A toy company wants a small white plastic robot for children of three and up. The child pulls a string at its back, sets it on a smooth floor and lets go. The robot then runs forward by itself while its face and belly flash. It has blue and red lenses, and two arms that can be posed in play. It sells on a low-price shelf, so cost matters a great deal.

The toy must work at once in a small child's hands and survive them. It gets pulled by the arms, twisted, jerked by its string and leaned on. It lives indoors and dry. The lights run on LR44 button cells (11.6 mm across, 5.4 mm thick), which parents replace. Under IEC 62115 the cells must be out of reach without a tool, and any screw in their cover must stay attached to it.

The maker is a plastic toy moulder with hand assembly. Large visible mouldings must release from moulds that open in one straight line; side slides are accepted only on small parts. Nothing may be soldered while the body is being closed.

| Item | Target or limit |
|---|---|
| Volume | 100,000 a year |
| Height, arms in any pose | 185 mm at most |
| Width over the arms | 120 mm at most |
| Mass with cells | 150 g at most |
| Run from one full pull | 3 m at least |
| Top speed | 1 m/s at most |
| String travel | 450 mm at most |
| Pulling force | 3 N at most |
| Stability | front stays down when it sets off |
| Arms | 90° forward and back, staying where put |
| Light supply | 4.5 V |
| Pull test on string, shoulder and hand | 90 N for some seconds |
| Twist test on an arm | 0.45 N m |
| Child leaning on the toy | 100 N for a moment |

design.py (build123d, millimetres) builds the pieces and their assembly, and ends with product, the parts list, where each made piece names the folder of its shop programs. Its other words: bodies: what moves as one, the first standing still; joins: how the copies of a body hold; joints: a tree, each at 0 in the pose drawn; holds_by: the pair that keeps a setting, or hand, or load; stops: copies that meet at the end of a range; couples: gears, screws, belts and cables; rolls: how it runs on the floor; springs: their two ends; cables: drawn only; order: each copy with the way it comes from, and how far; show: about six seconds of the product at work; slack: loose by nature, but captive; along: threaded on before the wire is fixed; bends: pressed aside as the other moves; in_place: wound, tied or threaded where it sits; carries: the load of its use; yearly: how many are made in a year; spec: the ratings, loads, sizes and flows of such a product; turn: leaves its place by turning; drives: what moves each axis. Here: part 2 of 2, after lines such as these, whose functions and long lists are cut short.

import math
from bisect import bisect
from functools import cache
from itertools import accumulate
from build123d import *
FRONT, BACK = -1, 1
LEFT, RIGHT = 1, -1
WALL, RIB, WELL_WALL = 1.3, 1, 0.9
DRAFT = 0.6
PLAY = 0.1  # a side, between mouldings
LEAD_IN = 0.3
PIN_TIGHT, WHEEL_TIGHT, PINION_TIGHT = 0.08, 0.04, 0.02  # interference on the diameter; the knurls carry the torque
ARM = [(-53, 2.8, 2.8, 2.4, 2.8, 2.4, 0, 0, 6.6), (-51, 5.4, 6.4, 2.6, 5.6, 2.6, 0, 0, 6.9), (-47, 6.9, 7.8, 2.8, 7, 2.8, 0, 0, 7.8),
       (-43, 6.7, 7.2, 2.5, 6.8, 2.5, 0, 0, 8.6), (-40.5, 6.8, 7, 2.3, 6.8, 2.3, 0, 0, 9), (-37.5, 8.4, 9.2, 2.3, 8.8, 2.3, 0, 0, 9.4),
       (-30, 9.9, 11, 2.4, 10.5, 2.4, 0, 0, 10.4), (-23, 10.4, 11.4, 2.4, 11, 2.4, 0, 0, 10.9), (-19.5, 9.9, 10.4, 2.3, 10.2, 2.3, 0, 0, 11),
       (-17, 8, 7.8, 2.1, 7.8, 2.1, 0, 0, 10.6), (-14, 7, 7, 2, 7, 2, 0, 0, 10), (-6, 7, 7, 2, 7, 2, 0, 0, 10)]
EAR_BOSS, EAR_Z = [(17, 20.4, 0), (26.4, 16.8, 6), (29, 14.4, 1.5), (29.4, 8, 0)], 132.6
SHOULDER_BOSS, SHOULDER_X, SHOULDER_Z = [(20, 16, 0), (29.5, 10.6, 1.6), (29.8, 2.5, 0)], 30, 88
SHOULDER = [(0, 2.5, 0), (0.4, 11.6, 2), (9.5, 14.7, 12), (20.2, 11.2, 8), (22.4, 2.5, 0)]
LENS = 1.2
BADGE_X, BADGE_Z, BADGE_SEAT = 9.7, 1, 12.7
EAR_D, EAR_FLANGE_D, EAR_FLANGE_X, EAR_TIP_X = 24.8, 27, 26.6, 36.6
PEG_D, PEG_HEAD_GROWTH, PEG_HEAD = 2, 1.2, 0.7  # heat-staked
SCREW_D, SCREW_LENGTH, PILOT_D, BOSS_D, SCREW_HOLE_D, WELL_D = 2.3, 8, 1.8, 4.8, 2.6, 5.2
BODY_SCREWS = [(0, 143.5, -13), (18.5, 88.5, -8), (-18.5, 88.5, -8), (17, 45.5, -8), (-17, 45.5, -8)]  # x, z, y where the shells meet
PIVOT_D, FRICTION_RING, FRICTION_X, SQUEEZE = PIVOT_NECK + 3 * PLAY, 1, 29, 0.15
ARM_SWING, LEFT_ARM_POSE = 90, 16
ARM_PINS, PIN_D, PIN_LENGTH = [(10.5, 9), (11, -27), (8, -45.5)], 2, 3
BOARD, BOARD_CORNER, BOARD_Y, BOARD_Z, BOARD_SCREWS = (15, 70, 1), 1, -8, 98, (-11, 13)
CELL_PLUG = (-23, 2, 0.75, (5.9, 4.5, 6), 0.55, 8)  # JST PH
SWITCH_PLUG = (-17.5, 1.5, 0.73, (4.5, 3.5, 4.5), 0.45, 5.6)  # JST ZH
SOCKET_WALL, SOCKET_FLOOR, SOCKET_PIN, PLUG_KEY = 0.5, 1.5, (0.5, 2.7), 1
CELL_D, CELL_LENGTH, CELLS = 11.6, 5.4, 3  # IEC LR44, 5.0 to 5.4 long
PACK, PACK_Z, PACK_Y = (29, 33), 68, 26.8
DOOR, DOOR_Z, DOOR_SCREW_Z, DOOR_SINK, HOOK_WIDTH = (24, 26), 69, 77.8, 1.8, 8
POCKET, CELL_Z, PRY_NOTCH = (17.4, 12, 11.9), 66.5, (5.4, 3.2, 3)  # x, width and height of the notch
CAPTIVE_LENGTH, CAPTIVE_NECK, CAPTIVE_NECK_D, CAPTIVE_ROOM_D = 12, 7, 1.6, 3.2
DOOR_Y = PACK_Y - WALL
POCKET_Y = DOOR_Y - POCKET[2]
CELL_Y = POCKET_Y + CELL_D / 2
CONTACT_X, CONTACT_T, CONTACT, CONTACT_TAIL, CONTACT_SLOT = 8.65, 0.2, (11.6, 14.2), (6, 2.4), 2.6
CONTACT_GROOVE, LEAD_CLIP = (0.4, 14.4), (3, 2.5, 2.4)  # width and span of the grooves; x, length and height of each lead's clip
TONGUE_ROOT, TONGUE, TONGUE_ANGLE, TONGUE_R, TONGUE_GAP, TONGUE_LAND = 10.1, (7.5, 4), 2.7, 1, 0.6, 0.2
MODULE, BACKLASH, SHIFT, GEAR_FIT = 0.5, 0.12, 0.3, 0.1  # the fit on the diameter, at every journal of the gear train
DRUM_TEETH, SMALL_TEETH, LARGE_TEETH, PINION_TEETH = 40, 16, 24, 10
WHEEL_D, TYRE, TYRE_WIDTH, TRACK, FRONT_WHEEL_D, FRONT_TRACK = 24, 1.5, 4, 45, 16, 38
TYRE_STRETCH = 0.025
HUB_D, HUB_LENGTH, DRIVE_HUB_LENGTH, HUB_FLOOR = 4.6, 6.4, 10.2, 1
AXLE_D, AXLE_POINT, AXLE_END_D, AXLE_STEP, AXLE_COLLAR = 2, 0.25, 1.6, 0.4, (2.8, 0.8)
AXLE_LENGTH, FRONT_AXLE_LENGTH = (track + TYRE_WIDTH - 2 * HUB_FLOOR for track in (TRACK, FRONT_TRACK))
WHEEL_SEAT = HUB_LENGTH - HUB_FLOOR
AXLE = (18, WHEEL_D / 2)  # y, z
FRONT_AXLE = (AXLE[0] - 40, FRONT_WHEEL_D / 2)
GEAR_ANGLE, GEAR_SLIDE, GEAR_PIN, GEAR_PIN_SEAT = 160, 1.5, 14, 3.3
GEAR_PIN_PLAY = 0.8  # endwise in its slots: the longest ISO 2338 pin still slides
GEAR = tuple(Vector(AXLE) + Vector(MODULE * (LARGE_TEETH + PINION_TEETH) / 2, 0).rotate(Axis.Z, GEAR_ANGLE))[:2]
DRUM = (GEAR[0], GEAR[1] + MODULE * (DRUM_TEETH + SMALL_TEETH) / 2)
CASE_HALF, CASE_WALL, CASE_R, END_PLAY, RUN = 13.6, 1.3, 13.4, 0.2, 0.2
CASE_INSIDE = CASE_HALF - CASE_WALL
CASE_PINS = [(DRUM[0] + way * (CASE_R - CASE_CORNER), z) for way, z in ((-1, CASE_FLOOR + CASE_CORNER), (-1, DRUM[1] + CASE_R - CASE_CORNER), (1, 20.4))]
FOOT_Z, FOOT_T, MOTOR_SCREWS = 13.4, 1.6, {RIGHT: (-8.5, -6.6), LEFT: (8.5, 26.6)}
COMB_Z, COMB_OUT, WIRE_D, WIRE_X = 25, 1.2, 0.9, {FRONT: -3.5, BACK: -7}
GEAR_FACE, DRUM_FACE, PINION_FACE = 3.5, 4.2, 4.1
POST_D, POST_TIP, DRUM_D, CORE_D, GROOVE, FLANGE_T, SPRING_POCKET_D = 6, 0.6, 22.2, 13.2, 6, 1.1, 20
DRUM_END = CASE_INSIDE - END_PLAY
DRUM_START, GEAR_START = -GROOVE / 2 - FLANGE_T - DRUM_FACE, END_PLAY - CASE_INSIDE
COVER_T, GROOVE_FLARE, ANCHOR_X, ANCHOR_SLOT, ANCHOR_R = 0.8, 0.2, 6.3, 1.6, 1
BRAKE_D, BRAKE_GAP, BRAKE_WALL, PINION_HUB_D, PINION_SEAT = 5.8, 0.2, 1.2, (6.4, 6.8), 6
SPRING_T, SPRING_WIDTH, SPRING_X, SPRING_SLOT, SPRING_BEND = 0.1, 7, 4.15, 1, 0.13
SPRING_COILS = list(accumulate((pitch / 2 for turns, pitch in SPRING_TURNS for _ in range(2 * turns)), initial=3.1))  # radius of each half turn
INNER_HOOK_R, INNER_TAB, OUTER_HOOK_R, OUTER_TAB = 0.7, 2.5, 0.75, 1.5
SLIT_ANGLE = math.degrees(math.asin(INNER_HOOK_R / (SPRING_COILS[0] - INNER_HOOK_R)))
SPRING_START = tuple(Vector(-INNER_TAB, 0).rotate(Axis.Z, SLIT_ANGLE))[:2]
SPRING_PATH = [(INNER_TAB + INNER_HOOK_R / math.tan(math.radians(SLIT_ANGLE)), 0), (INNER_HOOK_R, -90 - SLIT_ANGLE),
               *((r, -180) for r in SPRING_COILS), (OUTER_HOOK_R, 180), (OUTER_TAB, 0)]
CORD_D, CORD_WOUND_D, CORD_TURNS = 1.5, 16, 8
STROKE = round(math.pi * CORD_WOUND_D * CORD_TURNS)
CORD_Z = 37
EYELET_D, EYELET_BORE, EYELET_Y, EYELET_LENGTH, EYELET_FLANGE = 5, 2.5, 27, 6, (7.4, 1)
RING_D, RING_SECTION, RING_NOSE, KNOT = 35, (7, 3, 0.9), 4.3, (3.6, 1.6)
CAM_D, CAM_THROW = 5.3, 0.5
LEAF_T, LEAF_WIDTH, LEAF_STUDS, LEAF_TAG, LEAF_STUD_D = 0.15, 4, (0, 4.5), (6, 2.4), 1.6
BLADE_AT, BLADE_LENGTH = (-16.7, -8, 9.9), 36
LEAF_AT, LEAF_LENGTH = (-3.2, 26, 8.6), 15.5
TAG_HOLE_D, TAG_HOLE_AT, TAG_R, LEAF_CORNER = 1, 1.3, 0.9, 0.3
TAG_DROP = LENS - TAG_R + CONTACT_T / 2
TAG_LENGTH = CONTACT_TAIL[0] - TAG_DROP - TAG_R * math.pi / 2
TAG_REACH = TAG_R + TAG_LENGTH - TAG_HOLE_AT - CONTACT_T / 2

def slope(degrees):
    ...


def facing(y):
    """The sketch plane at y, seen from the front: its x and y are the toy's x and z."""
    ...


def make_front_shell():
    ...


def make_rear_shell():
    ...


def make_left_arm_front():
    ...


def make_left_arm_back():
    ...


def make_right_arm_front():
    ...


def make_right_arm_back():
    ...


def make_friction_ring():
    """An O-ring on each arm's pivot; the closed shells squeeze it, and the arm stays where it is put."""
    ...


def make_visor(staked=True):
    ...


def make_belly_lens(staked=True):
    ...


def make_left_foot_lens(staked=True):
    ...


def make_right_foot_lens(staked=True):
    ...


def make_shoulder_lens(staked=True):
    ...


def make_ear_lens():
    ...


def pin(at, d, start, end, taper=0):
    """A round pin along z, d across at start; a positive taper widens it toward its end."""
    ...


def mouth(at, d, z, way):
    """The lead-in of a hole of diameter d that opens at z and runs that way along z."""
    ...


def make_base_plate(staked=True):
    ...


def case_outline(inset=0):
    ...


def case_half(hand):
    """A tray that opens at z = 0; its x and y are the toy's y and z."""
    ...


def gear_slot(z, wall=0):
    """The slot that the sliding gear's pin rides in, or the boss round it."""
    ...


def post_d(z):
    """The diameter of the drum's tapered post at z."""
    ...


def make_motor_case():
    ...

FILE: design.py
def make_motor_lid():
    tip, floor = GEAR_START + GEAR_FACE + DRUM_FACE + END_PLAY, GEAR_PIN - CASE_INSIDE - GEAR_PIN_SEAT + GEAR_PIN_PLAY
    bore, seat, funnel = BRAKE_D + 2 * BRAKE_GAP, post_d(CASE_INSIDE) + GEAR_FIT / 2, 0.5
    with BuildPart() as lid:
        add(case_half(LEFT))
        for at in CASE_PINS:
            add([pin(at, PIN_D + PIN_TIGHT, 0, LEAD_IN - PIN_LENGTH), pin(at, PIN_D + PIN_TIGHT, LEAD_IN - PIN_LENGTH, -PIN_LENGTH, -45)])
        add([pin(DRUM, seat, CASE_INSIDE, CASE_HALF), mouth(DRUM, seat, CASE_INSIDE, 1)], mode=Mode.SUBTRACT)
        # The pillar that carries the gear pin's other end, and takes it by a funnel
        extrude(gear_slot(tip, 1), CASE_INSIDE - tip, taper=-DRAFT)
        extrude(gear_slot(tip), floor - tip, mode=Mode.SUBTRACT)
        extrude(gear_slot(tip, funnel), 2 * funnel, taper=30, mode=Mode.SUBTRACT)
        extrude(gear_slot(floor + 1.1), CASE_HALF - floor, taper=-DRAFT, mode=Mode.SUBTRACT)
        # The brake's sleeve fills the corner round the axle
        with BuildSketch():
            with Locations((AXLE[0] - bore / 2 - BRAKE_WALL, AXLE[1] + bore / 2 + BRAKE_WALL)):
                RectangleRounded(3 * bore, 3 * bore, bore / 2 + BRAKE_WALL, align=(Align.MIN, Align.MAX))
            add(case_outline(CASE_WALL / 2), mode=Mode.INTERSECT)
        extrude(amount=CASE_INSIDE, taper=-DRAFT)
        add([pin(AXLE, bore, 0, CASE_INSIDE, -DRAFT), mouth(AXLE, bore, 0, 1)], mode=Mode.SUBTRACT)
    return lid.part


def make_damping_grease():
    """The film in the brake's sleeve; the pinion's shoulder covers its mouth."""
    with BuildPart() as film:
        add(pin((0, 0), BRAKE_D + 2 * BRAKE_GAP, 0, DRUM_END, -DRAFT))
        add(pin((0, 0), BRAKE_D, 0, DRUM_END, -DRAFT), mode=Mode.SUBTRACT)
    return film.part


def gear_outline(teeth, shift=0):
    """A 20 degree involute spur gear with one tooth on +x."""
    pressure = math.radians(20)
    pitch = MODULE * teeth / 2
    base, root, tip = pitch * math.cos(pressure), pitch + MODULE * (shift - 1.25), pitch + MODULE * (shift + 1)
    half = (MODULE * (math.pi / 2 + 2 * shift * math.tan(pressure)) - BACKLASH / 2) / (2 * pitch)

    def flank(r, tooth, way):
        roll = math.acos(min(base / r, 1))
        angle = 2 * math.pi * tooth / teeth + way * (half + math.tan(pressure) - pressure - math.tan(roll) + roll)
        return r * math.cos(angle), r * math.sin(angle)

    radii = (start := max(base, root), (2 * start + tip) / 3, tip)
    edges = []
    for k in range(teeth):
        edges += [Edge.make_three_point_arc(*(flank(r, k, way) for r in radii)) for way in (-1, 1)]
        edges += [Edge.make_line(flank(tip, k, -1), flank(tip, k, 1)), Edge.make_line(flank(root, k, 1), flank(root, k + 1, -1))]
        edges += [Edge.make_line(flank(root, k, way), flank(base, k, way)) for way in (-1, 1) if root < base]
    return Face(Wire(edges))


def meshing_turn(teeth, turn, toward, mate_teeth):
    """How far a mate is turned to mesh with a gear that is turned by turn and has the mate in the direction toward."""
    return toward + 180 - (180 - teeth * (toward - turn)) / mate_teeth


def cord_way():
    """The cord's way from its knot through the flange and along the core; it bends over a round lip."""
    flange = DRUM_START + DRUM_FACE
    with BuildPart() as way:
        with BuildSketch(Plane.XY.offset(flange)):
            with Locations((ANCHOR_X + ANCHOR_R / 2, 0)):
                Rectangle(ANCHOR_SLOT + ANCHOR_R, ANCHOR_SLOT)
        extrude(amount=GROOVE + 2 * FLANGE_T, taper=-DRAFT)
        with BuildSketch(Plane.XZ):
            with Locations((ANCHOR_X + ANCHOR_SLOT / 2 + ANCHOR_R, flange)):
                Circle(ANCHOR_R)
        extrude(amount=ANCHOR_SLOT, both=True, mode=Mode.SUBTRACT)
    return way.part


def make_drum():
    """Gear, cord groove and spring pocket in one moulding; the cord's knot lies sunk inside the gear."""
    r, core, groove = DRUM_D / 2, CORE_D / 2, GROOVE / 2
    flange, floor, pocket = DRUM_START + DRUM_FACE, groove + FLANGE_T, SPRING_POCKET_D / 2
    hub, rim, fall, bore = POST_D / 2 + 1.1, MODULE * DRUM_TEETH / 2 - 1.7, 0.08, post_d(DRUM_START) + GEAR_FIT
    with BuildPart() as drum:
        extrude(gear_outline(DRUM_TEETH).moved(Pos(0, 0, DRUM_START)), DRUM_FACE, dir=(0, 0, 1))
        add(pin((0, 0), 2 * rim, DRUM_START, flange, -DRAFT), mode=Mode.SUBTRACT)
        with BuildSketch(Plane.XZ):
            Polygon((0, DRUM_START), (hub, DRUM_START), (hub + 1.5 * fall, groove), (core - 1.1, groove), (core - 1, flange), (r, flange),
                    (r, -groove - GROOVE_FLARE), (core, -groove), (core, groove), (r + fall, groove + GROOVE_FLARE), (r, DRUM_END), (pocket + 0.2, DRUM_END),
                    (pocket + 0.2, DRUM_END - COVER_T), (pocket, DRUM_END - COVER_T), (pocket - fall, floor), (0, floor), align=None)
        revolve(axis=Axis.Z)
        # The knot's seat
        with BuildSketch(Plane.XY.offset(flange)):
            with Locations((POST_D / 2, 0)):
                Rectangle(ANCHOR_X - POST_D / 2 - 0.3, KNOT[0], align=(Align.MIN, Align.CENTER))
        extrude(amount=groove - flange, taper=-DRAFT)
        add([pin((0, 0), bore, DRUM_START, floor, -DRAFT), mouth((0, 0), bore, DRUM_START, 1)], mode=Mode.SUBTRACT)
        add(cord_way(), mode=Mode.SUBTRACT)
        with BuildSketch(Plane.XY.offset(floor)):
            with Locations((-r, (OUTER_HOOK_R + SPRING_SLOT) / 2 - PLAY)):
                Rectangle(3, SPRING_SLOT)
        extrude(amount=DRUM_END - floor, taper=-DRAFT, mode=Mode.SUBTRACT)
    return drum.part


def make_spring_cover():
    """A loose washer between the spring and the motor's lid."""
    with BuildPart() as cover:
        with BuildSketch():
            Circle(SPRING_POCKET_D / 2 + PLAY)
            Circle(POST_D / 2, mode=Mode.SUBTRACT)
        extrude(amount=COVER_T)
    return cover.part


def strip(start, heading, path, thickness):
    """The edge-on outline of a bent strip. A step of its path: (length, 0), or (middle radius, degrees to the left)."""
    with BuildSketch() as outline:
        with BuildLine():
            ends = []
            for left in (thickness / 2, -thickness / 2):
                way = Vector(1, 0).rotate(Axis.Z, heading)
                at = first = Vector(start) + way.rotate(Axis.Z, 90) * left
                for size, angle in path:
                    step = JernArc(at, way, size - math.copysign(1, angle) * left, angle) if angle else Line(at, at + way * size)
                    at, way = step @ 1, way.rotate(Axis.Z, angle)
                ends.append((first, at))
            for pair in zip(*ends):
                Line(*pair)
        make_face()
    return outline.sketch


def make_spiral_spring():
    """As it lies with the cord home, wound 6.5 turns off the pocket's wall: the cord allows eight more, and leaves 1.5 unused. Its outer end folds round the drum's wall."""
    with BuildPart() as spring:
        extrude(strip(SPRING_START, SLIT_ANGLE, SPRING_PATH, SPRING_T), SPRING_WIDTH, dir=(0, 0, 1))
    return spring.part


def make_cord():
    """The cord as it lies wound on the drum, in two layers, with its knot."""
    knot = DRUM_START + DRUM_FACE - KNOT[0] / 2 + PLAY
    with BuildPart() as cord:
        with BuildSketch(Plane.XZ):
            with Locations([(CORE_D / 2 + CORD_D / 2 + level * 0.9 * CORD_D, 0) for level in (0, 1)]):
                with GridLocations(0, 0.95 * CORD_D, 1, CORD_TURNS // 2):
                    Circle(CORD_D / 2)
            with Locations((CORD_WOUND_D / 2, 0)):
                Rectangle(CORD_D / 2, 3 * CORD_D)
        revolve(axis=Axis.Z)
        add(pin((ANCHOR_X, 0), CORD_D, knot, -CORD_D - 0.3))
        with Locations((ANCHOR_X, 0, knot)):
            Sphere(KNOT[0] / 2)
    return cord.part


def make_sliding_gear():
    """The one-way clutch: the drum drags it clear of the pinion while the cord is pulled, and into mesh on the way back."""
    with BuildPart() as gear:
        extrude(gear_outline(LARGE_TEETH, -SHIFT), GEAR_FACE, dir=(0, 0, 1))
        extrude(gear_outline(SMALL_TEETH).moved(Pos(0, 0, GEAR_FACE)), DRUM_FACE, dir=(0, 0, 1))
        with BuildSketch():
            Circle(4)
            Circle(2.2, mode=Mode.SUBTRACT)
        extrude(amount=1.8, mode=Mode.SUBTRACT)
        add([pin((0, 0), AXLE_D + GEAR_FIT, 0, GEAR_FACE + DRUM_FACE), mouth((0, 0), AXLE_D + GEAR_FIT, 0, 1)], mode=Mode.SUBTRACT)
    return gear.part


def make_pinion():
    """It spans the motor from wall to wall, and so sets the axle's end play. Only the thick hub grips the knurl, up to the axle's collar; the far end is the brake's rotor."""
    middle, length = -GEAR_START, -2 * GEAR_START
    collar, neck, rotor = middle - AXLE_COLLAR[1] / 2, AXLE_COLLAR[0] / 2 + 2 * PLAY, BRAKE_D / 2
    seat, clear = (AXLE_D - PINION_TIGHT) / 2, (AXLE_D + GEAR_FIT) / 2
    with BuildPart() as pinion:
        extrude(gear_outline(PINION_TEETH, SHIFT), PINION_FACE, dir=(0, 0, 1))
        with BuildSketch(Plane.XZ):
            Polygon((0, PINION_FACE), (PINION_HUB_D[0] / 2, PINION_FACE), (PINION_HUB_D[1] / 2, middle - 2 * END_PLAY), (rotor, middle - 2 * END_PLAY), (rotor, middle),
                    (rotor - (middle - LEAD_IN) * slope(DRAFT), length - LEAD_IN), (rotor - middle * slope(DRAFT) - LEAD_IN, length), (0, length), align=None)
        revolve(axis=Axis.Z)
        with BuildSketch(Plane.XZ):
            Polygon((0, 0), (clear + PLAY / 2, 0), (clear, collar - PINION_SEAT), (seat, collar - PINION_SEAT), (seat, collar - PLAY), (seat + PLAY, collar),
                    (neck, collar), (neck + (length - collar) * slope(DRAFT), length), (0, length), align=None)
        revolve(axis=Axis.Z, mode=Mode.SUBTRACT)
    return pinion.part


def make_drive_wheel():
    """Its blind bore stops on the axle's end. Its hub is an eccentric: on the right it presses the blade onto the leaf once a turn."""
    seat, end, start = WHEEL_D / 2 - TYRE, DRIVE_HUB_LENGTH, DRIVE_HUB_LENGTH - TYRE_WIDTH
    floor, grip, clear = end - HUB_FLOOR, (AXLE_END_D - WHEEL_TIGHT) / 2, (AXLE_D + GEAR_FIT) / 2
    with BuildPart() as wheel:
        add(pin((0, CAM_THROW), CAM_D, 0, start - 0.9, DRAFT))
        with BuildSketch(Plane.XZ):
            Polygon((0, start - 0.9), (seat + 0.8, start - 0.9), (seat + 0.8, start), (seat, start),
                    (seat - 0.04, end - 0.3), (seat - 0.2, end), (seat - 1.1, end),
                    (seat - 1.15, start + 0.6), (HUB_D / 2, start + 0.6), (HUB_D / 2 - 0.05, end), (0, end), align=None)
        revolve(axis=Axis.Z)
        with BuildSketch(Plane.XZ):
            Polygon((0, 0), (clear + LEAD_IN, 0), (clear, LEAD_IN), (clear, floor - WHEEL_SEAT - PLAY), (grip, floor - WHEEL_SEAT + AXLE_STEP), (grip, floor), (0, floor), align=None)
        revolve(axis=Axis.Z, mode=Mode.SUBTRACT)
    return wheel.part


def make_tyre():
    bore = (WHEEL_D / 2 - TYRE) * (1 - TYRE_STRETCH)
    with BuildPart() as tyre:
        with BuildSketch(Plane.XZ) as section:
            with Locations((bore, 0)):
                Rectangle(WHEEL_D / 2 - bore, TYRE_WIDTH, align=(Align.MIN, Align.CENTER))
            fillet(section.vertices().group_by(Axis.X)[-1], 0.7)
        revolve(axis=Axis.Z)
    return tyre.part


def make_front_wheel():
    """Its blind bore stops on the axle's end."""
    r, hub, middle = FRONT_WHEEL_D / 2, 1.9, HUB_LENGTH - TYRE_WIDTH / 2
    with BuildPart() as wheel:
        with BuildSketch(Plane.XZ) as section:
            Polygon((0, 0), (hub - 0.06, 0), (hub, middle - 0.6), (r - 1.3, middle - 0.6), (r - 1.2, HUB_LENGTH - TYRE_WIDTH),
                    (r - 0.1, HUB_LENGTH - TYRE_WIDTH), (r, middle), (r - 0.1, HUB_LENGTH), (r - 1.2, HUB_LENGTH), (r - 1.3, middle + 0.6),
                    (hub, middle + 0.6), (hub - 0.03, HUB_LENGTH), (0, HUB_LENGTH), align=None)
            fillet(section.vertices().group_by(Axis.X)[-2], 0.5)
        revolve(axis=Axis.Z)
        add([pin((0, 0), AXLE_D - WHEEL_TIGHT, 0, WHEEL_SEAT), mouth((0, 0), AXLE_D - WHEEL_TIGHT, 0, 1)], mode=Mode.SUBTRACT)
    return wheel.part


def axle_profile(half):
    """Radius and z of an axle's corners from end to end, given those of its upper half."""
    return [(r, -z) for r, z in half[::-1]] + half


def rear_axle_profile():
    """A collar in the middle stops the pinion; the ends are thinner, so that pinion and bearings pass over the wheels' knurls."""
    (collar_d, collar_length), end, r = AXLE_COLLAR, AXLE_LENGTH / 2, AXLE_END_D / 2
    return axle_profile([(collar_d / 2, collar_length / 2), (AXLE_D / 2, collar_length / 2), (AXLE_D / 2, end - WHEEL_SEAT - AXLE_STEP),
                         (r, end - WHEEL_SEAT), (r, end - AXLE_POINT), (r - AXLE_POINT, end), (0, end)])


def front_axle_profile():
    end, r = FRONT_AXLE_LENGTH / 2, AXLE_D / 2
    return axle_profile([(r, end - AXLE_POINT), (r - AXLE_POINT, end), (0, end)])


def axle(profile):
    """Hardened steel wire. The knurl under each hub is rolled on, and drawn smooth"""
    with BuildPart() as wire:
        with BuildSketch(Plane.XZ):
            Polygon(*profile, align=None)
        revolve(axis=Axis.Z)
    return wire.part


def make_rear_axle():
    return axle(rear_axle_profile())


def make_front_axle():
    return axle(front_axle_profile())


def leaf_outline(length):
    """Corners of a contact spring: its blade on x > 0, its solder tag behind."""
    half = [(length, LEAF_WIDTH / 2), (-LEAF_WIDTH / 2, LEAF_WIDTH / 2), (-LEAF_WIDTH / 2, LEAF_TAG[1] / 2), (-LEAF_TAG[0], LEAF_TAG[1] / 2)]
    return half + [(x, -y) for x, y in half[::-1]]


def leaf(length):
    """A flat contact spring along x, with two stud holes and a solder tag behind them."""
    with BuildPart() as spring:
        with BuildSketch() as outline:
            Polygon(*leaf_outline(length), align=None)
            fillet(outline.vertices(), LEAF_CORNER)
            with Locations([(along, 0) for along in LEAF_STUDS]):
                Circle(LEAF_STUD_D / 2 + PLAY, mode=Mode.SUBTRACT)
            with Locations((TAG_HOLE_AT - LEAF_TAG[0], 0)):
                Circle(TAG_HOLE_D / 2, mode=Mode.SUBTRACT)
        extrude(amount=LEAF_T)
    return spring.part


def make_switch_blade():
    return leaf(BLADE_LENGTH)


def make_switch_leaf():
    return leaf(LEAF_LENGTH)


def make_cell_contact(clinched=True):
    """Its edges stand in the pocket's grooves and its tongue bears on the flat face of an LR44 cell; its tag goes through the floor and is bent flat against it."""
    (tail, tail_width), middle = CONTACT_TAIL, CONTACT_T / 2
    tag = [(TAG_DROP, 0), (TAG_R, 90), (TAG_LENGTH, 0)] if clinched else [(tail, 0)]
    tongue = [(TONGUE_LAND, 0), (TONGUE_R + middle, -TONGUE_ANGLE), (TONGUE[0], 0)]
    eye = Plane((-TAG_DROP - TAG_R, 0, -TAG_REACH), z_dir=(1, 0, 0)) if clinched else Plane((TAG_HOLE_AT - tail, 0, middle))
    with BuildPart() as contact:
        with BuildSketch():
            Rectangle(*CONTACT, align=(Align.MIN, Align.CENTER))
            with Locations((TONGUE_ROOT, 0)):
                Rectangle(TONGUE[0] + 1, TONGUE[1] + 2 * TONGUE_GAP, align=(Align.MAX, Align.CENTER), mode=Mode.SUBTRACT)
        extrude(amount=CONTACT_T)
        extrude(Plane.XZ * strip((TONGUE_ROOT, middle), 180, tongue, CONTACT_T), TONGUE[1] / 2, both=True)
        extrude(Plane.XZ * strip((0, middle), 180, tag, CONTACT_T), tail_width / 2, both=True)
        with Locations(eye):
            Cylinder(TAG_HOLE_D / 2, 2 * CONTACT_T, mode=Mode.SUBTRACT)
    return contact.part


def make_cell():
    """LR44, its minus pole up."""
    with BuildPart() as cell:
        Cylinder(CELL_D / 2, CELL_LENGTH - 0.4, align=(Align.CENTER, Align.CENTER, Align.MIN))
        fillet(cell.edges().filter_by(GeomType.CIRCLE), 0.4)
        Cylinder(4.5, CELL_LENGTH, align=(Align.CENTER, Align.CENTER, Align.MIN))
    return cell.part


def make_cell_door():
    """The screw cuts its way through the narrow hole once; its neck then floats there, and it cannot be lost (IEC 62115)."""
    screw, edge, under = (0, DOOR_SCREW_Z - DOOR_Z), -DOOR[1] / 2, -LENS - 2 * PLAY
    with BuildPart() as door:
        with BuildSketch():
            RectangleRounded(*DOOR, 2)
        extrude(amount=WALL)
        add(pin(screw, WELL_D + 1.8, -DOOR_SINK, 0, 3))
        add([pin(screw, WELL_D - 0.4, LENS - DOOR_SINK, WALL, 3), pin(screw, PILOT_D, -DOOR_SINK, WALL)], mode=Mode.SUBTRACT)
        # The hook that goes under the shell's wall
        with BuildSketch(Plane.YZ):
            Polygon((edge, 0), (edge, under), (edge - 1.2, under), (edge - 1.2, under - 1), (edge + 1.1, under - 1), (edge + 1.2, 0), align=None)
        extrude(amount=HOOK_WIDTH / 2, both=True)
    return door.part


def make_eyelet(staked=True):
    """Its flange takes the ring's blow; its inner end is rolled over hot."""
    neck, head, seat = EYELET_D - 2 * PLAY, EYELET_D + PEG_HEAD_GROWTH, EYELET_LENGTH - EYELET_FLANGE[1]
    d, length = (head, PEG_HEAD) if staked else (neck, PEG_HEAD * (head ** 2 - EYELET_BORE ** 2) / (neck ** 2 - EYELET_BORE ** 2))
    with BuildPart() as eyelet:
        add([pin((0, 0), d, -length, 0), pin((0, 0), neck, 0, seat, DRAFT), pin((0, 0), EYELET_FLANGE[0], seat, EYELET_LENGTH)])
        add(pin((0, 0), EYELET_BORE, -length, EYELET_LENGTH), mode=Mode.SUBTRACT)
        fillet(eyelet.edges().filter_by(GeomType.CIRCLE).group_by(SortBy.RADIUS)[0], 0.5)
    return eyelet.part


def make_pull_ring():
    """The cord runs along z through the nose; its knot lies in the pocket."""
    width, thickness, _ = RING_SECTION
    middle = (RING_D - width) / 2
    with BuildPart() as ring:
        with BuildSketch(Plane.XZ.offset(middle)):
            with Locations((middle, 0)):
                RectangleRounded(*RING_SECTION)
        revolve(axis=Axis((0, -middle, 0), (0, 0, 1)))
        add(pin((0, 0), width - 0.3, 0, -RING_NOSE, -1))
        add([pin((0, 0), CORD_D + 0.3, -RING_NOSE, 0), pin((0, 0), KNOT[0], -KNOT[1], thickness / 2, 2)], mode=Mode.SUBTRACT)
    return ring.part


def make_light_board():
    with BuildPart() as board:
        with BuildSketch():
            RectangleRounded(*BOARD[:2], BOARD_CORNER)
            with Locations([(0, along) for along in BOARD_SCREWS]):
                Circle(SCREW_HOLE_D / 2, mode=Mode.SUBTRACT)
            for along, pitch, hole, *_ in (CELL_PLUG, SWITCH_PLUG):
                with Locations((0, along)), GridLocations(pitch, 0, 2, 1):
                    Circle(hole / 2, mode=Mode.SUBTRACT)
        extrude(amount=BOARD[2])
    return board.part


def socket(kind):
    """A two-pin header with a key slot; it stands on the board's bare back, and is soldered on the copper side."""
    _, pitch, _, (width, depth, height), off, _ = kind
    with BuildPart() as header:
        with BuildSketch():
            with Locations((0, off)):
                Rectangle(width, depth)
        extrude(amount=height)
        with BuildSketch(Plane.XY.offset(SOCKET_FLOOR)):
            add(plug_outline(kind))
        extrude(amount=height, mode=Mode.SUBTRACT)
        add([pin((way * pitch / 2, 0), SOCKET_PIN[0], -SOCKET_PIN[1], height - 1) for way in (1, -1)])
    return header.part


def plug_outline(kind):
    _, _, _, (width, depth, _), off, _ = kind
    with BuildSketch() as outline:
        with Locations((0, off)):
            Rectangle(width - 2 * SOCKET_WALL, depth - 2 * SOCKET_WALL)
            Rectangle(PLUG_KEY, depth / 2, align=(Align.CENTER, Align.MIN))
    return outline.sketch


def plug(kind):
    """A keyed housing with two crimped contacts, held in its socket by friction."""
    _, pitch, _, (width, depth, height), off, mated = kind
    with BuildPart() as housing:
        with BuildSketch(Plane.XY.offset(SOCKET_FLOOR)):
            add(plug_outline(kind))
        extrude(amount=mated - SOCKET_FLOOR)
        with BuildSketch(Plane.XY.offset(mated)):
            with Locations((0, off)):
                Rectangle(width, depth - 2 * SOCKET_WALL)
        extrude(amount=-0.8)
        add([pin((way * pitch / 2, 0), SOCKET_PIN[0], 0, height - 0.5) for way in (1, -1)], mode=Mode.SUBTRACT)
    return housing.part


def make_cell_socket():
    return socket(CELL_PLUG)


def make_cell_plug():
    return plug(CELL_PLUG)


def make_switch_socket():
    return socket(SWITCH_PLUG)


def make_switch_plug():
    return plug(SWITCH_PLUG)


def tapping_screw(shank):
    """A pan head with a cross recess, on a shank given from its tip up."""
    with BuildPart() as screw:
        with BuildSketch(Plane.XZ):
            Polygon(*shank, (2.2, 0), (2.2, 1.1), (1.45, 1.9), (0, 1.9), align=None)
        revolve(axis=Axis.Z)
        with BuildSketch(Plane.XY.offset(1.9)):
            Rectangle(2.3, 0.55)
            Rectangle(0.55, 2.3)
        extrude(amount=-1.1, mode=Mode.SUBTRACT)
    return screw.part


def make_screw():
    return tapping_screw([(0, -SCREW_LENGTH), (0.25, -SCREW_LENGTH), (SCREW_D / 2, 1.8 - SCREW_LENGTH), (SCREW_D / 2, 0)])


def make_door_screw():
    """A captive screw: a plain neck between its head and its thread."""
    return tapping_screw([(0, -CAPTIVE_LENGTH), (CAPTIVE_NECK_D / 2, -CAPTIVE_LENGTH), (SCREW_D / 2, 0.6 - CAPTIVE_LENGTH),
                          (SCREW_D / 2, -CAPTIVE_NECK), (CAPTIVE_NECK_D / 2, -CAPTIVE_NECK), (CAPTIVE_NECK_D / 2, 0)])


def make_gear_pin():
    with BuildPart() as dowel:
        Cylinder(AXLE_D / 2, GEAR_PIN, align=(Align.CENTER, Align.CENTER, Align.MIN))
        chamfer(dowel.edges().filter_by(GeomType.CIRCLE), 0.2)
    return dowel.part


def across(at, x=0, turn=0, hand=LEFT):
    """The place of a piece whose z points across the toy toward that hand, on the axis at (y, z)."""
    return Plane((x, *at), x_dir=(0, hand, 0), z_dir=(hand, 0, 0)).location * Rot(0, 0, turn)


def backward(x, y, z):
    """The place of a piece whose z points to the toy's back."""
    return Plane((x, y, z), x_dir=(-1, 0, 0), z_dir=(0, 1, 0)).location


if __name__ == "__main__":
    left_arm = Pos(SHOULDER_X, 0, SHOULDER_Z) * Rot(LEFT_ARM_POSE, 0, 0)
    right_arm = Pos(-SHOULDER_X, 0, SHOULDER_Z)
    gear_turn = meshing_turn(DRUM_TEETH, 0, -90, SMALL_TEETH)
    pinion_turn = meshing_turn(LARGE_TEETH, gear_turn, GEAR_ANGLE - 180, PINION_TEETH)
    hands = (LEFT, RIGHT)
    shoulder_lens, ear, contact, cell = make_shoulder_lens(), make_ear_lens(), make_cell_contact(), make_cell()
    drive_wheel, tyre, front_wheel, friction_ring = make_drive_wheel(), make_tyre(), make_front_wheel(), make_friction_ring()
    screw = make_screw()
    assembly = Compound(children=[
        Location() * make_front_shell(),  # Front shell-1
        Location() * make_rear_shell(),  # Rear shell-1
        Location() * make_visor(),  # Visor-1
        Location() * make_belly_lens(),  # Belly lens-1
        Location() * make_left_foot_lens(),  # Left foot lens-1
        Location() * make_right_foot_lens(),  # Right foot lens-1
        *[across((0, EAR_Z), hand * EAR_FLANGE_X, hand=hand) * ear for hand in hands],  # Ear lens
        left_arm * make_left_arm_front(),  # Left arm front-1
        left_arm * make_left_arm_back(),  # Left arm back-1
        right_arm * make_right_arm_front(),  # Right arm front-1
        right_arm * make_right_arm_back(),  # Right arm back-1
        left_arm * Pos(BADGE_X, -BADGE_SEAT, BADGE_Z) * shoulder_lens,  # Shoulder lens-1
        right_arm * Pos(-BADGE_X, -BADGE_SEAT, BADGE_Z) * shoulder_lens,  # Shoulder lens-2
        *[across((0, SHOULDER_Z), hand * FRICTION_X) * friction_ring for hand in hands],  # Friction ring
        Location() * make_base_plate(),  # Base plate-1
        across((0, 0)) * make_motor_case(),  # Motor case-1
        across((0, 0)) * make_motor_lid(),  # Motor lid-1
        across(DRUM) * make_drum(),  # Drum-1
        across(DRUM, SPRING_X) * make_spiral_spring(),  # Spiral spring-1
        across(DRUM, DRUM_END - COVER_T) * make_spring_cover(),  # Spring cover-1
        across(DRUM) * make_cord(),  # Cord-1
        across(GEAR, END_PLAY / 2 - CASE_INSIDE - GEAR_PIN_SEAT) * make_gear_pin(),  # Gear pin-1
        across(GEAR, GEAR_START, gear_turn) * make_sliding_gear(),  # Sliding gear-1
        across(AXLE) * make_rear_axle(),  # Rear axle-1
        across(AXLE, GEAR_START, pinion_turn) * make_pinion(),  # Pinion-1
        across(AXLE) * make_damping_grease(),  # Damping grease-1
        *[across(AXLE, hand * ((TRACK + TYRE_WIDTH) / 2 - DRIVE_HUB_LENGTH), hand=hand) * drive_wheel for hand in hands],  # Drive wheel
        *[across(AXLE, hand * TRACK / 2, hand=hand) * tyre for hand in hands],  # Tyre
        across(FRONT_AXLE) * make_front_axle(),  # Front axle-1
        *[across(FRONT_AXLE, hand * ((FRONT_TRACK + TYRE_WIDTH) / 2 - HUB_LENGTH), hand=hand) * front_wheel for hand in hands],  # Front wheel
        Pos(BLADE_AT) * Rot(0, 0, 90) * make_switch_blade(),  # Switch blade-1
        Pos(LEAF_AT) * Rot(0, 0, 180) * make_switch_leaf(),  # Switch leaf-1
        backward(0, EYELET_Y, CORD_Z) * make_eyelet(),  # Eyelet-1
        backward(0, EYELET_Y + EYELET_LENGTH + RING_NOSE, CORD_Z) * make_pull_ring(),  # Pull ring-1
        Pos(0, 0, BOARD_Z) * facing(BOARD_Y).location * make_light_board(),  # Light board-1
        backward(0, BOARD_Y, BOARD_Z + CELL_PLUG[0]) * make_cell_socket(),  # Cell socket-1
        backward(0, BOARD_Y, BOARD_Z + CELL_PLUG[0]) * make_cell_plug(),  # Cell plug-1
        backward(0, BOARD_Y, BOARD_Z + SWITCH_PLUG[0]) * make_switch_socket(),  # Switch socket-1
        backward(0, BOARD_Y, BOARD_Z + SWITCH_PLUG[0]) * make_switch_plug(),  # Switch plug-1
        *[Plane((hand * CONTACT_X, POCKET_Y, CELL_Z), x_dir=(0, 1, 0), z_dir=(-hand, 0, 0)).location * contact for hand in hands],  # Cell contact
        *[across((CELL_Y, CELL_Z), (CELLS / 2 - k) * CELL_LENGTH, hand=RIGHT) * cell for k in range(CELLS)],  # Cell
        backward(0, DOOR_Y, DOOR_Z) * make_cell_door(),  # Cell door-1
        *[backward(x, y + WALL, z) * screw for x, z, y in BODY_SCREWS],  # Body screw
        *[Pos(*at, FOOT_Z + FOOT_T) * screw for at in MOTOR_SCREWS.values()],  # Motor screw
        *[backward(0, BOARD_Y, BOARD_Z + along) * screw for along in BOARD_SCREWS],  # Board screw
        backward(0, DOOR_Y - DOOR_SINK + LENS, DOOR_SCREW_Z) * make_door_screw(),  # Door screw-1
    ])

WHITE, RED, BLUE = "#f4f4f8 plastic", "#c8202c translucent plastic", "#2f62e0 translucent plastic"
X, Y, Z, DOWN = [1, 0, 0], [0, 1, 0], [0, 0, 1], [0, 0, -1]
RING_Y = EYELET_Y + EYELET_LENGTH
GEARING = DRUM_TEETH * LARGE_TEETH / (SMALL_TEETH * PINION_TEETH)


def made(name, material, finish, **more):
    return {name: {"folder": name.lower().replace(" ", "_"), "material": material, "finish": finish, **more}}


def put(way, travel, *copies):
    return {"put": list(copies), "from": way, "travel": travel}


def group(name, first, *steps):
    return {"group": name, "steps": [{"put": [first]}, *steps]}


def copies(name, count):
    return [f"{name}-{k + 1}" for k in range(count)]


def through_comb(side):
    return [((WIRE_X[side], DRUM[0] + side * (CASE_R + COMB_OUT), COMB_Z + up), Z) for up in (-2, 2)]


def wire(colour, kind, hand, *way):
    """A lead from a solder tag along its way into one side of a plug."""
    along, pitch, *_, mated = kind
    end = ((hand * pitch / 2, BOARD_Y + mated, BOARD_Z + along), (0, -1, 0))
    return {"d": WIRE_D, "finish": f"{colour} plastic", "through": [["frame", list(at), list(heading)] for at, heading in (*way, end)]}


product = {
    "name": "Pull-string light-up toy robot",
    "yearly": 100000,
    "pieces": {
        **made("Front shell", "ABS", WHITE), **made("Rear shell", "ABS", WHITE),
        **made("Left arm front", "ABS", WHITE), **made("Left arm back", "ABS", WHITE),
        **made("Right arm front", "ABS", WHITE), **made("Right arm back", "ABS", WHITE),
        # The lenses are tinted clear ABS (MABS)
        **made("Visor", "ABS", BLUE, set=True), **made("Shoulder lens", "ABS", BLUE, set=True),
        **made("Belly lens", "ABS", RED, set=True), **made("Ear lens", "ABS", RED),
        **made("Left foot lens", "ABS", RED, set=True), **made("Right foot lens", "ABS", RED, set=True),
        **made("Base plate", "ABS", WHITE, set=True), **made("Cell door", "ABS", WHITE),
        **made("Motor case", "ABS", "grey plastic"), **made("Motor lid", "ABS", "grey plastic"),
        **made("Drum", "acetal (POM)", "#ece6d2 plastic"), **made("Spring cover", "PP", "#ece6d2 plastic"),
        # The strip is EN 10151 1.4310 +C1900, which yields above 1500 MPa
        **made("Spiral spring", "stainless spring steel 301", "stainless steel", flexible=True),
        **made("Sliding gear", "PA6", "#ece6d2 plastic"), **made("Pinion", "acetal (POM)", "#ece6d2 plastic"),
        **made("Eyelet", "acetal (POM)", WHITE, set=True),
        **made("Rear axle", "bolt steel 23MnB4", "zinc steel"), **made("Front axle", "bolt steel 23MnB4", "zinc steel"),
        **made("Drive wheel", "PP", WHITE), **made("Front wheel", "PP", WHITE), **made("Tyre", "TPE", "black rubber"),
        **made("Pull ring", "PP", WHITE), **made("Light board", "FR4", "green"),
        **made("Switch blade", "phosphor bronze", "nickel", flexible=True),
        **made("Switch leaf", "phosphor bronze", "nickel", flexible=True),
        **made("Cell contact", "stainless spring steel 301", "nickel", flexible=True, set=True),
        "Cord": {"bought": "braided polyester cord 1.5 mm", "material": "fabric", "finish": "white fabric", "grams": 0.8},
        "Cell": {"bought": "LR44 alkaline button cell 1.5 V", "finish": "nickel", "grams": 1.9},
        "Friction ring": {"bought": "ORING 12x1"},
        "Damping grease": {"bought": "silicone damping grease, non-slumping, 2 Pa s at 1000/s, dose 45 mg", "material": "silicone", "finish": "clear", "grams": 0.045},
        "Cell socket": {"bought": "JST PH header B2B-PH-K, 2 pins, 2 A", "finish": "white plastic", "grams": 0.1},
        "Cell plug": {"bought": "JST PH plug PHR-2 with crimp contacts, 2 A", "finish": "white plastic", "grams": 0.1},
        "Switch socket": {"bought": "JST ZH header B2B-ZR, 2 pins, 1 A", "finish": "white plastic", "grams": 0.06},
        "Switch plug": {"bought": "JST ZH plug ZHR-2 with crimp contacts, 1 A", "finish": "white plastic", "grams": 0.05},
        "Gear pin": {"bought": "ISO2338 2x14"},
        "Body screw": {"bought": "TAPPING 2.3x8"}, "Motor screw": {"bought": "TAPPING 2.3x8"},
        "Board screw": {"bought": "TAPPING 2.3x8"},

        "Door screw": {"bought": "captive pan-head screw for plastics 2.3 x 12, neck 1.6 x 7", "material": "steel", "finish": "zinc steel",
                       "threads": [{"male": True, "d": SCREW_D, "pitch": -1, "from": [0, 0, -CAPTIVE_NECK], "to": [0, 0, -CAPTIVE_LENGTH]}]},
    },
    "bodies": {
        "frame": ["Front shell-1", "Rear shell-1"],
        "left arm": ["Left arm front-1", "Left arm back-1", "Shoulder lens-1", "Friction ring-1"],
        "right arm": ["Right arm front-1", "Right arm back-1", "Shoulder lens-2", "Friction ring-2"],
        "ring": ["Pull ring-1"],
        "drum": ["Drum-1", "Spring cover-1", "Cord-1"],
        "gear pin": ["Gear pin-1"],
        "sliding gear": ["Sliding gear-1"],
        "rear axle": ["Rear axle-1", "Pinion-1", *copies("Drive wheel", 2), *copies("Tyre", 2)],
        "front axle": ["Front axle-1", *copies("Front wheel", 2)],
    },
    "joins": [
        *[[lens, "Front shell-1", "stake"] for lens in ("Visor-1", "Belly lens-1", "Left foot lens-1", "Right foot lens-1")],
        ["Shoulder lens-1", "Left arm front-1", "stake"], ["Shoulder lens-2", "Right arm front-1", "stake"],
        ["Left arm back-1", "Left arm front-1", "glue"], ["Right arm back-1", "Right arm front-1", "glue"],  # solvent cement
        ["Motor lid-1", "Motor case-1", "press"],  # three pins; in the toy, the cheeks and the plate's ribs keep it shut
        ["Cord-1", "Drum-1", "linked"],  # knotted behind the flange; that knot ends the pull
        *[[hub, "Rear axle-1", "press"] for hub in ("Pinion-1", *copies("Drive wheel", 2))],
        *[[hub, "Front axle-1", "press"] for hub in copies("Front wheel", 2)],
        *[[tyre, wheel, "press"] for tyre, wheel in zip(copies("Tyre", 2), copies("Drive wheel", 2))],  # stretched on
        ["Base plate-1", "Switch blade-1", "stake"], ["Base plate-1", "Switch leaf-1", "stake"], ["Eyelet-1", "Rear shell-1", "stake"],
        *[join for name in ("Cell", "Switch") for join in ([f"{name} socket-1", "Light board-1", "solder"], [f"{name} plug-1", f"{name} socket-1", "press"])],
        *[[contact, "Rear shell-1", "stake"] for contact in copies("Cell contact", 2)],  # their tags are bent over cold
    ],
    "joints": [
        # The ring hangs on its cord and can go any way
        {"name": "pull", "type": "slide", "on": "frame", "moves": "ring", "at": [0, RING_Y, CORD_Z], "axis": Y, "range": [0, STROKE], "slack": True},
        {"name": "drum", "type": "hinge", "on": "frame", "moves": "drum", "at": [0, *DRUM], "axis": X, "range": [-360 * CORD_TURNS, 0]},
        {"name": "gear shift", "type": "slide", "on": "frame", "moves": "gear pin", "at": [GEAR_START, *GEAR], "axis": Y, "range": [-GEAR_SLIDE, 0], "holds_by": "load"},
        {"name": "sliding gear", "type": "hinge", "on": "gear pin", "moves": "sliding gear", "at": [GEAR_START + GEAR_FACE, *GEAR], "axis": X},
        {"name": "rear axle", "type": "hinge", "on": "frame", "moves": "rear axle", "at": [0, *AXLE], "axis": X},
        {"name": "front axle", "type": "hinge", "on": "frame", "moves": "front axle", "at": [0, *FRONT_AXLE], "axis": X},
        {"name": "left shoulder", "type": "hinge", "on": "frame", "moves": "left arm", "at": [SHOULDER_X, 0, SHOULDER_Z], "axis": X,
         "range": [-ARM_SWING - LEFT_ARM_POSE, ARM_SWING - LEFT_ARM_POSE], "holds_by": ["Friction ring-1", "Front shell-1"]},
        {"name": "right shoulder", "type": "hinge", "on": "frame", "moves": "right arm", "at": [-SHOULDER_X, 0, SHOULDER_Z], "axis": X,
         "range": [-ARM_SWING, ARM_SWING], "holds_by": ["Friction ring-2", "Front shell-1"]},
    ],
    "stops": [
        {"joint": "pull", "at": 0, "between": ["Pull ring-1", "Eyelet-1"]},
        *[{"joint": "gear shift", "at": end, "between": ["Gear pin-1", "Motor case-1"]} for end in (-GEAR_SLIDE, 0)],
        {"joint": "left shoulder", "at": ARM_SWING - LEFT_ARM_POSE, "between": ["Left arm front-1", "Front shell-1"]},
        {"joint": "left shoulder", "at": -ARM_SWING - LEFT_ARM_POSE, "between": ["Left arm back-1", "Rear shell-1"]},
        {"joint": "right shoulder", "at": ARM_SWING, "between": ["Right arm front-1", "Front shell-1"]},
        {"joint": "right shoulder", "at": -ARM_SWING, "between": ["Right arm back-1", "Rear shell-1"]},
    ],
    "couples": [
        # The hand leads on the way out and the drum on the way in; the two layers of cord count at their mean diameter
        {"follows": "pull", "drive": "drum", "ratio": -STROKE / (360 * CORD_TURNS), "cable": True},
        {"follows": "sliding gear", "drive": "drum", "ratio": -DRUM_TEETH / SMALL_TEETH, "between": ["Sliding gear-1", "Drum-1"]},
        # In mesh only while the spring drives: during the pull the gear slides clear and the wheels stand still
        {"follows": "rear axle", "drive": "sliding gear", "ratio": -LARGE_TEETH / PINION_TEETH, "between": ["Pinion-1", "Sliding gear-1"]},
    ],
    # The only drive is the spiral spring between these two: 8.5 mN m with the cord home, 13.7 with it drawn.
    # That is 0.19 N at the tyres at most; the front wheels lift at 0.30 N, or 0.26 with the arms back.
    # The grease brakes the rear axle by 0.019 N mm s/rad (0.68 at the drum), and not the pull: the toy runs 3.6 m in about 6 s, at up to 0.75 m/s.
    "drives": [{"joint": "drum", "by": ["Motor case-1", "Drum-1"], "rated": 0.0085, "peak": 0.0137, "speed": 600}],
    "rolls": {"along": [0, -1, 0], "wheels": [["rear axle", "Tyre-1"], ["front axle", "Front wheel-1"]], "driven_by": "rear axle"},
    "bends": [["Switch blade-1", "Drive wheel-2"], ["Switch leaf-1", "Switch blade-1"]],
    "springs": [{"copy": "Spiral spring-1", "from": ["frame", [SPRING_X + SPRING_WIDTH / 2, DRUM[0] + SPRING_START[0], DRUM[1] + SPRING_START[1]]],
                 "to": ["drum", [SPRING_X + SPRING_WIDTH / 2, DRUM[0] - SPRING_COILS[-1] - 2 * OUTER_HOOK_R, DRUM[1] - OUTER_TAB]]}],
    # One rail: three LR44 cells, 4.5 V, 25 mA at most, by the red and black leads and the larger plug to the board's resettable fuse and polarity diode.
    # A ready-made flasher chip drives both LEDs; the yellow leads and the smaller plug bring the cam switch to its trigger input.
    # From its clip each cell lead is free for 45 mm: enough to plug it with the shells 30 apart, too little to reach the seam or a screw boss.
    "cables": [
        {"d": CORD_D, "finish": "white fabric", "through": [["drum", [0, DRUM[0], CORD_Z], Y], ["frame", [0, DRUM[0] + 7, CORD_Z], Y],
                                                            ["frame", [0, EYELET_Y - 1, CORD_Z], Y], ["ring", [0, RING_Y + RING_NOSE, CORD_Z], Y]]},
        *[wire(colour, CELL_PLUG, hand, ((hand * (CONTACT_X + TAG_REACH), POCKET_Y - LENS - CONTACT_T, CELL_Z), (-hand, -1, 0)),
               ((hand * (LEAD_CLIP[0] + 1), POCKET_Y - LENS - 1.8, CELL_Z), (-hand, 0, 0)), ((hand * 0.6, 9.8, 62.5), DOWN),
               ((hand * 0.6, 6.5, 55), (0, -1, 0)), ((hand * 0.8, 3.4, 60), Z), ((hand, 3.4, 71), Z))
          for colour, hand in (("red", LEFT), ("black", RIGHT))],
        wire("yellow", SWITCH_PLUG, LEFT, ((BLADE_AT[0], BLADE_AT[1] - LEAF_TAG[0] + TAG_HOLE_AT, BLADE_AT[2] + LEAF_T), Z), *through_comb(FRONT),
             ((WIRE_X[FRONT], -4.6, 45), Z), ((4, 3, 76), Z)),
        wire("yellow", SWITCH_PLUG, RIGHT, ((LEAF_AT[0] + LEAF_TAG[0] - TAG_HOLE_AT, LEAF_AT[1], LEAF_AT[2] + LEAF_T), (-1, 0, 1)), *through_comb(BACK),
             ((WIRE_X[BACK], 24.4, 38), Z), ((WIRE_X[BACK], 19, 45), (0, -1, 1)), ((-4, 3, 76), Z)),
    ],
    "order": [
        {"put": ["Front shell-1"]},
        put([0, -1, 0], 15, "Visor-1", "Belly lens-1", "Left foot lens-1", "Right foot lens-1"),
        group("board", "Light board-1", put(Y, 10, "Cell socket-1", "Switch socket-1")),
        put(Y, 20, "@board"),
        put(Y, 20, *copies("Board screw", 2)),
        group("chassis", "Switch leaf-1", put(DOWN, 10, "Switch blade-1"), put(DOWN, 15, "Base plate-1"),
              group("motor", "Motor case-1",
                    put(X, 30, "Gear pin-1"), put(X, 30, "Sliding gear-1"),
                    group("drum", "Drum-1", put(X, 10, "Spiral spring-1"), {"put": ["Cord-1"], "in_place": "wound"}),
                    # The drum is given its 6.5 turns of preload, and the cord is pressed into the cleat
                    put(X, 25, "@drum"), put(X, 10, "Spring cover-1"),
                    group("axle", "Rear axle-1", put([-1, 0, 0], 40, "Pinion-1")),
                    group("lid", "Motor lid-1", {"put": ["Damping grease-1"], "in_place": "poured"}),
                    put(X, 40, "@axle"), put(X, 35, "@lid"),
                    put(X, 15, "Drive wheel-1"), put([-1, 0, 0], 15, "Drive wheel-2"), put(X, 8, "Tyre-1"), put([-1, 0, 0], 8, "Tyre-2")),
              put(Z, 20, "@motor"), put(Z, 40, *copies("Motor screw", 2)),
              group("front wheels", "Front axle-1", put(X, 10, "Front wheel-1"), put([-1, 0, 0], 10, "Front wheel-2")),
              put(Z, 15, "@front wheels")),
        put(Y, 40, "@chassis"), put(Y, 10, "Switch plug-1"),
        group("left arm", "Left arm front-1", put(list(Vector(0, -1, 0).rotate(Axis.X, LEFT_ARM_POSE)), 10, "Shoulder lens-1"),
              put(list(Vector(Y).rotate(Axis.X, LEFT_ARM_POSE)), 10, "Left arm back-1"), put([-1, 0, 0], 8, "Friction ring-1")),
        group("right arm", "Right arm front-1", put([0, -1, 0], 10, "Shoulder lens-2"), put(Y, 10, "Right arm back-1"), put(X, 8, "Friction ring-2")),
        put(Y, 20, "@left arm"), put(Y, 20, "@right arm"), put(Y, 20, *copies("Ear lens", 2)),
        # The contacts go in bare; their tags are bent over, and the cell leads are then soldered to them and clipped
        group("back", "Rear shell-1", put(Y, 15, "Eyelet-1"), put(Y, 20, *copies("Cell contact", 2))),
        # The cell plug goes in and the cord's tail through the eyelet; the cleat holds the preload until the ring is knotted on
        put(Y, 10, "Cell plug-1"), put(Y, 50, "@back"),
        put(Y, 50, *copies("Body screw", 5)),
        put(Y, 10, "Pull ring-1"),
        *[put(Y, 15, cell) for cell in copies("Cell", CELLS)],
        {**put([0, 0.95, 0.3], 10, "Cell door-1"), "turn": {"at": [0, PACK_Y, DOOR_Z - DOOR[1] / 2], "axis": [-1, 0, 0], "angle": 20}},
        put(Y, 15, "Door screw-1"),
    ],
    "show": [
        {"move": {"left shoulder": -90, "right shoulder": -70}, "seconds": 1},
        {"move": {"drum": -1500}, "seconds": 1.5},
        {"move": {"drum": 0}, "light": True, "seconds": 2.5},
        {"move": {"left shoulder": 0, "right shoulder": 0}, "seconds": 1},
    ],
    "carries": [{"on": ["Front shell-1", "Rear shell-1"], "newtons": 100}],  # a child leans on it for a moment
    "spec": {"grams": 110, "size": [105, None, 165], "volts": CELLS * 1.5,
             "work": [{"drive": "drum", "by": "spring", "out": "rear axle", "travel": 360 * CORD_TURNS * GEARING, "newtons": 1.2, "rated": 11}],
             "loads": [{"on": "Drum-1", "newtons": 90, "way": [0, EYELET_Y - DRUM[0], CORD_Z - DRUM[1]], "at": [0, *DRUM]},
                       {"on": "Right arm front-1", "newtons": 90, "way": [-1, 0, 0], "at": [-SHOULDER_X - SHOULDER[-1][0], 0, SHOULDER_Z]},
                       {"on": "Right arm front-1", "newtons": 90, "way": [-1, 0, 0], "at": [-SHOULDER_X - ARM[2][8], 0, SHOULDER_Z + ARM[2][0]]},
                       {"joint": "left shoulder", "newton_metres": 0.45}]},
}
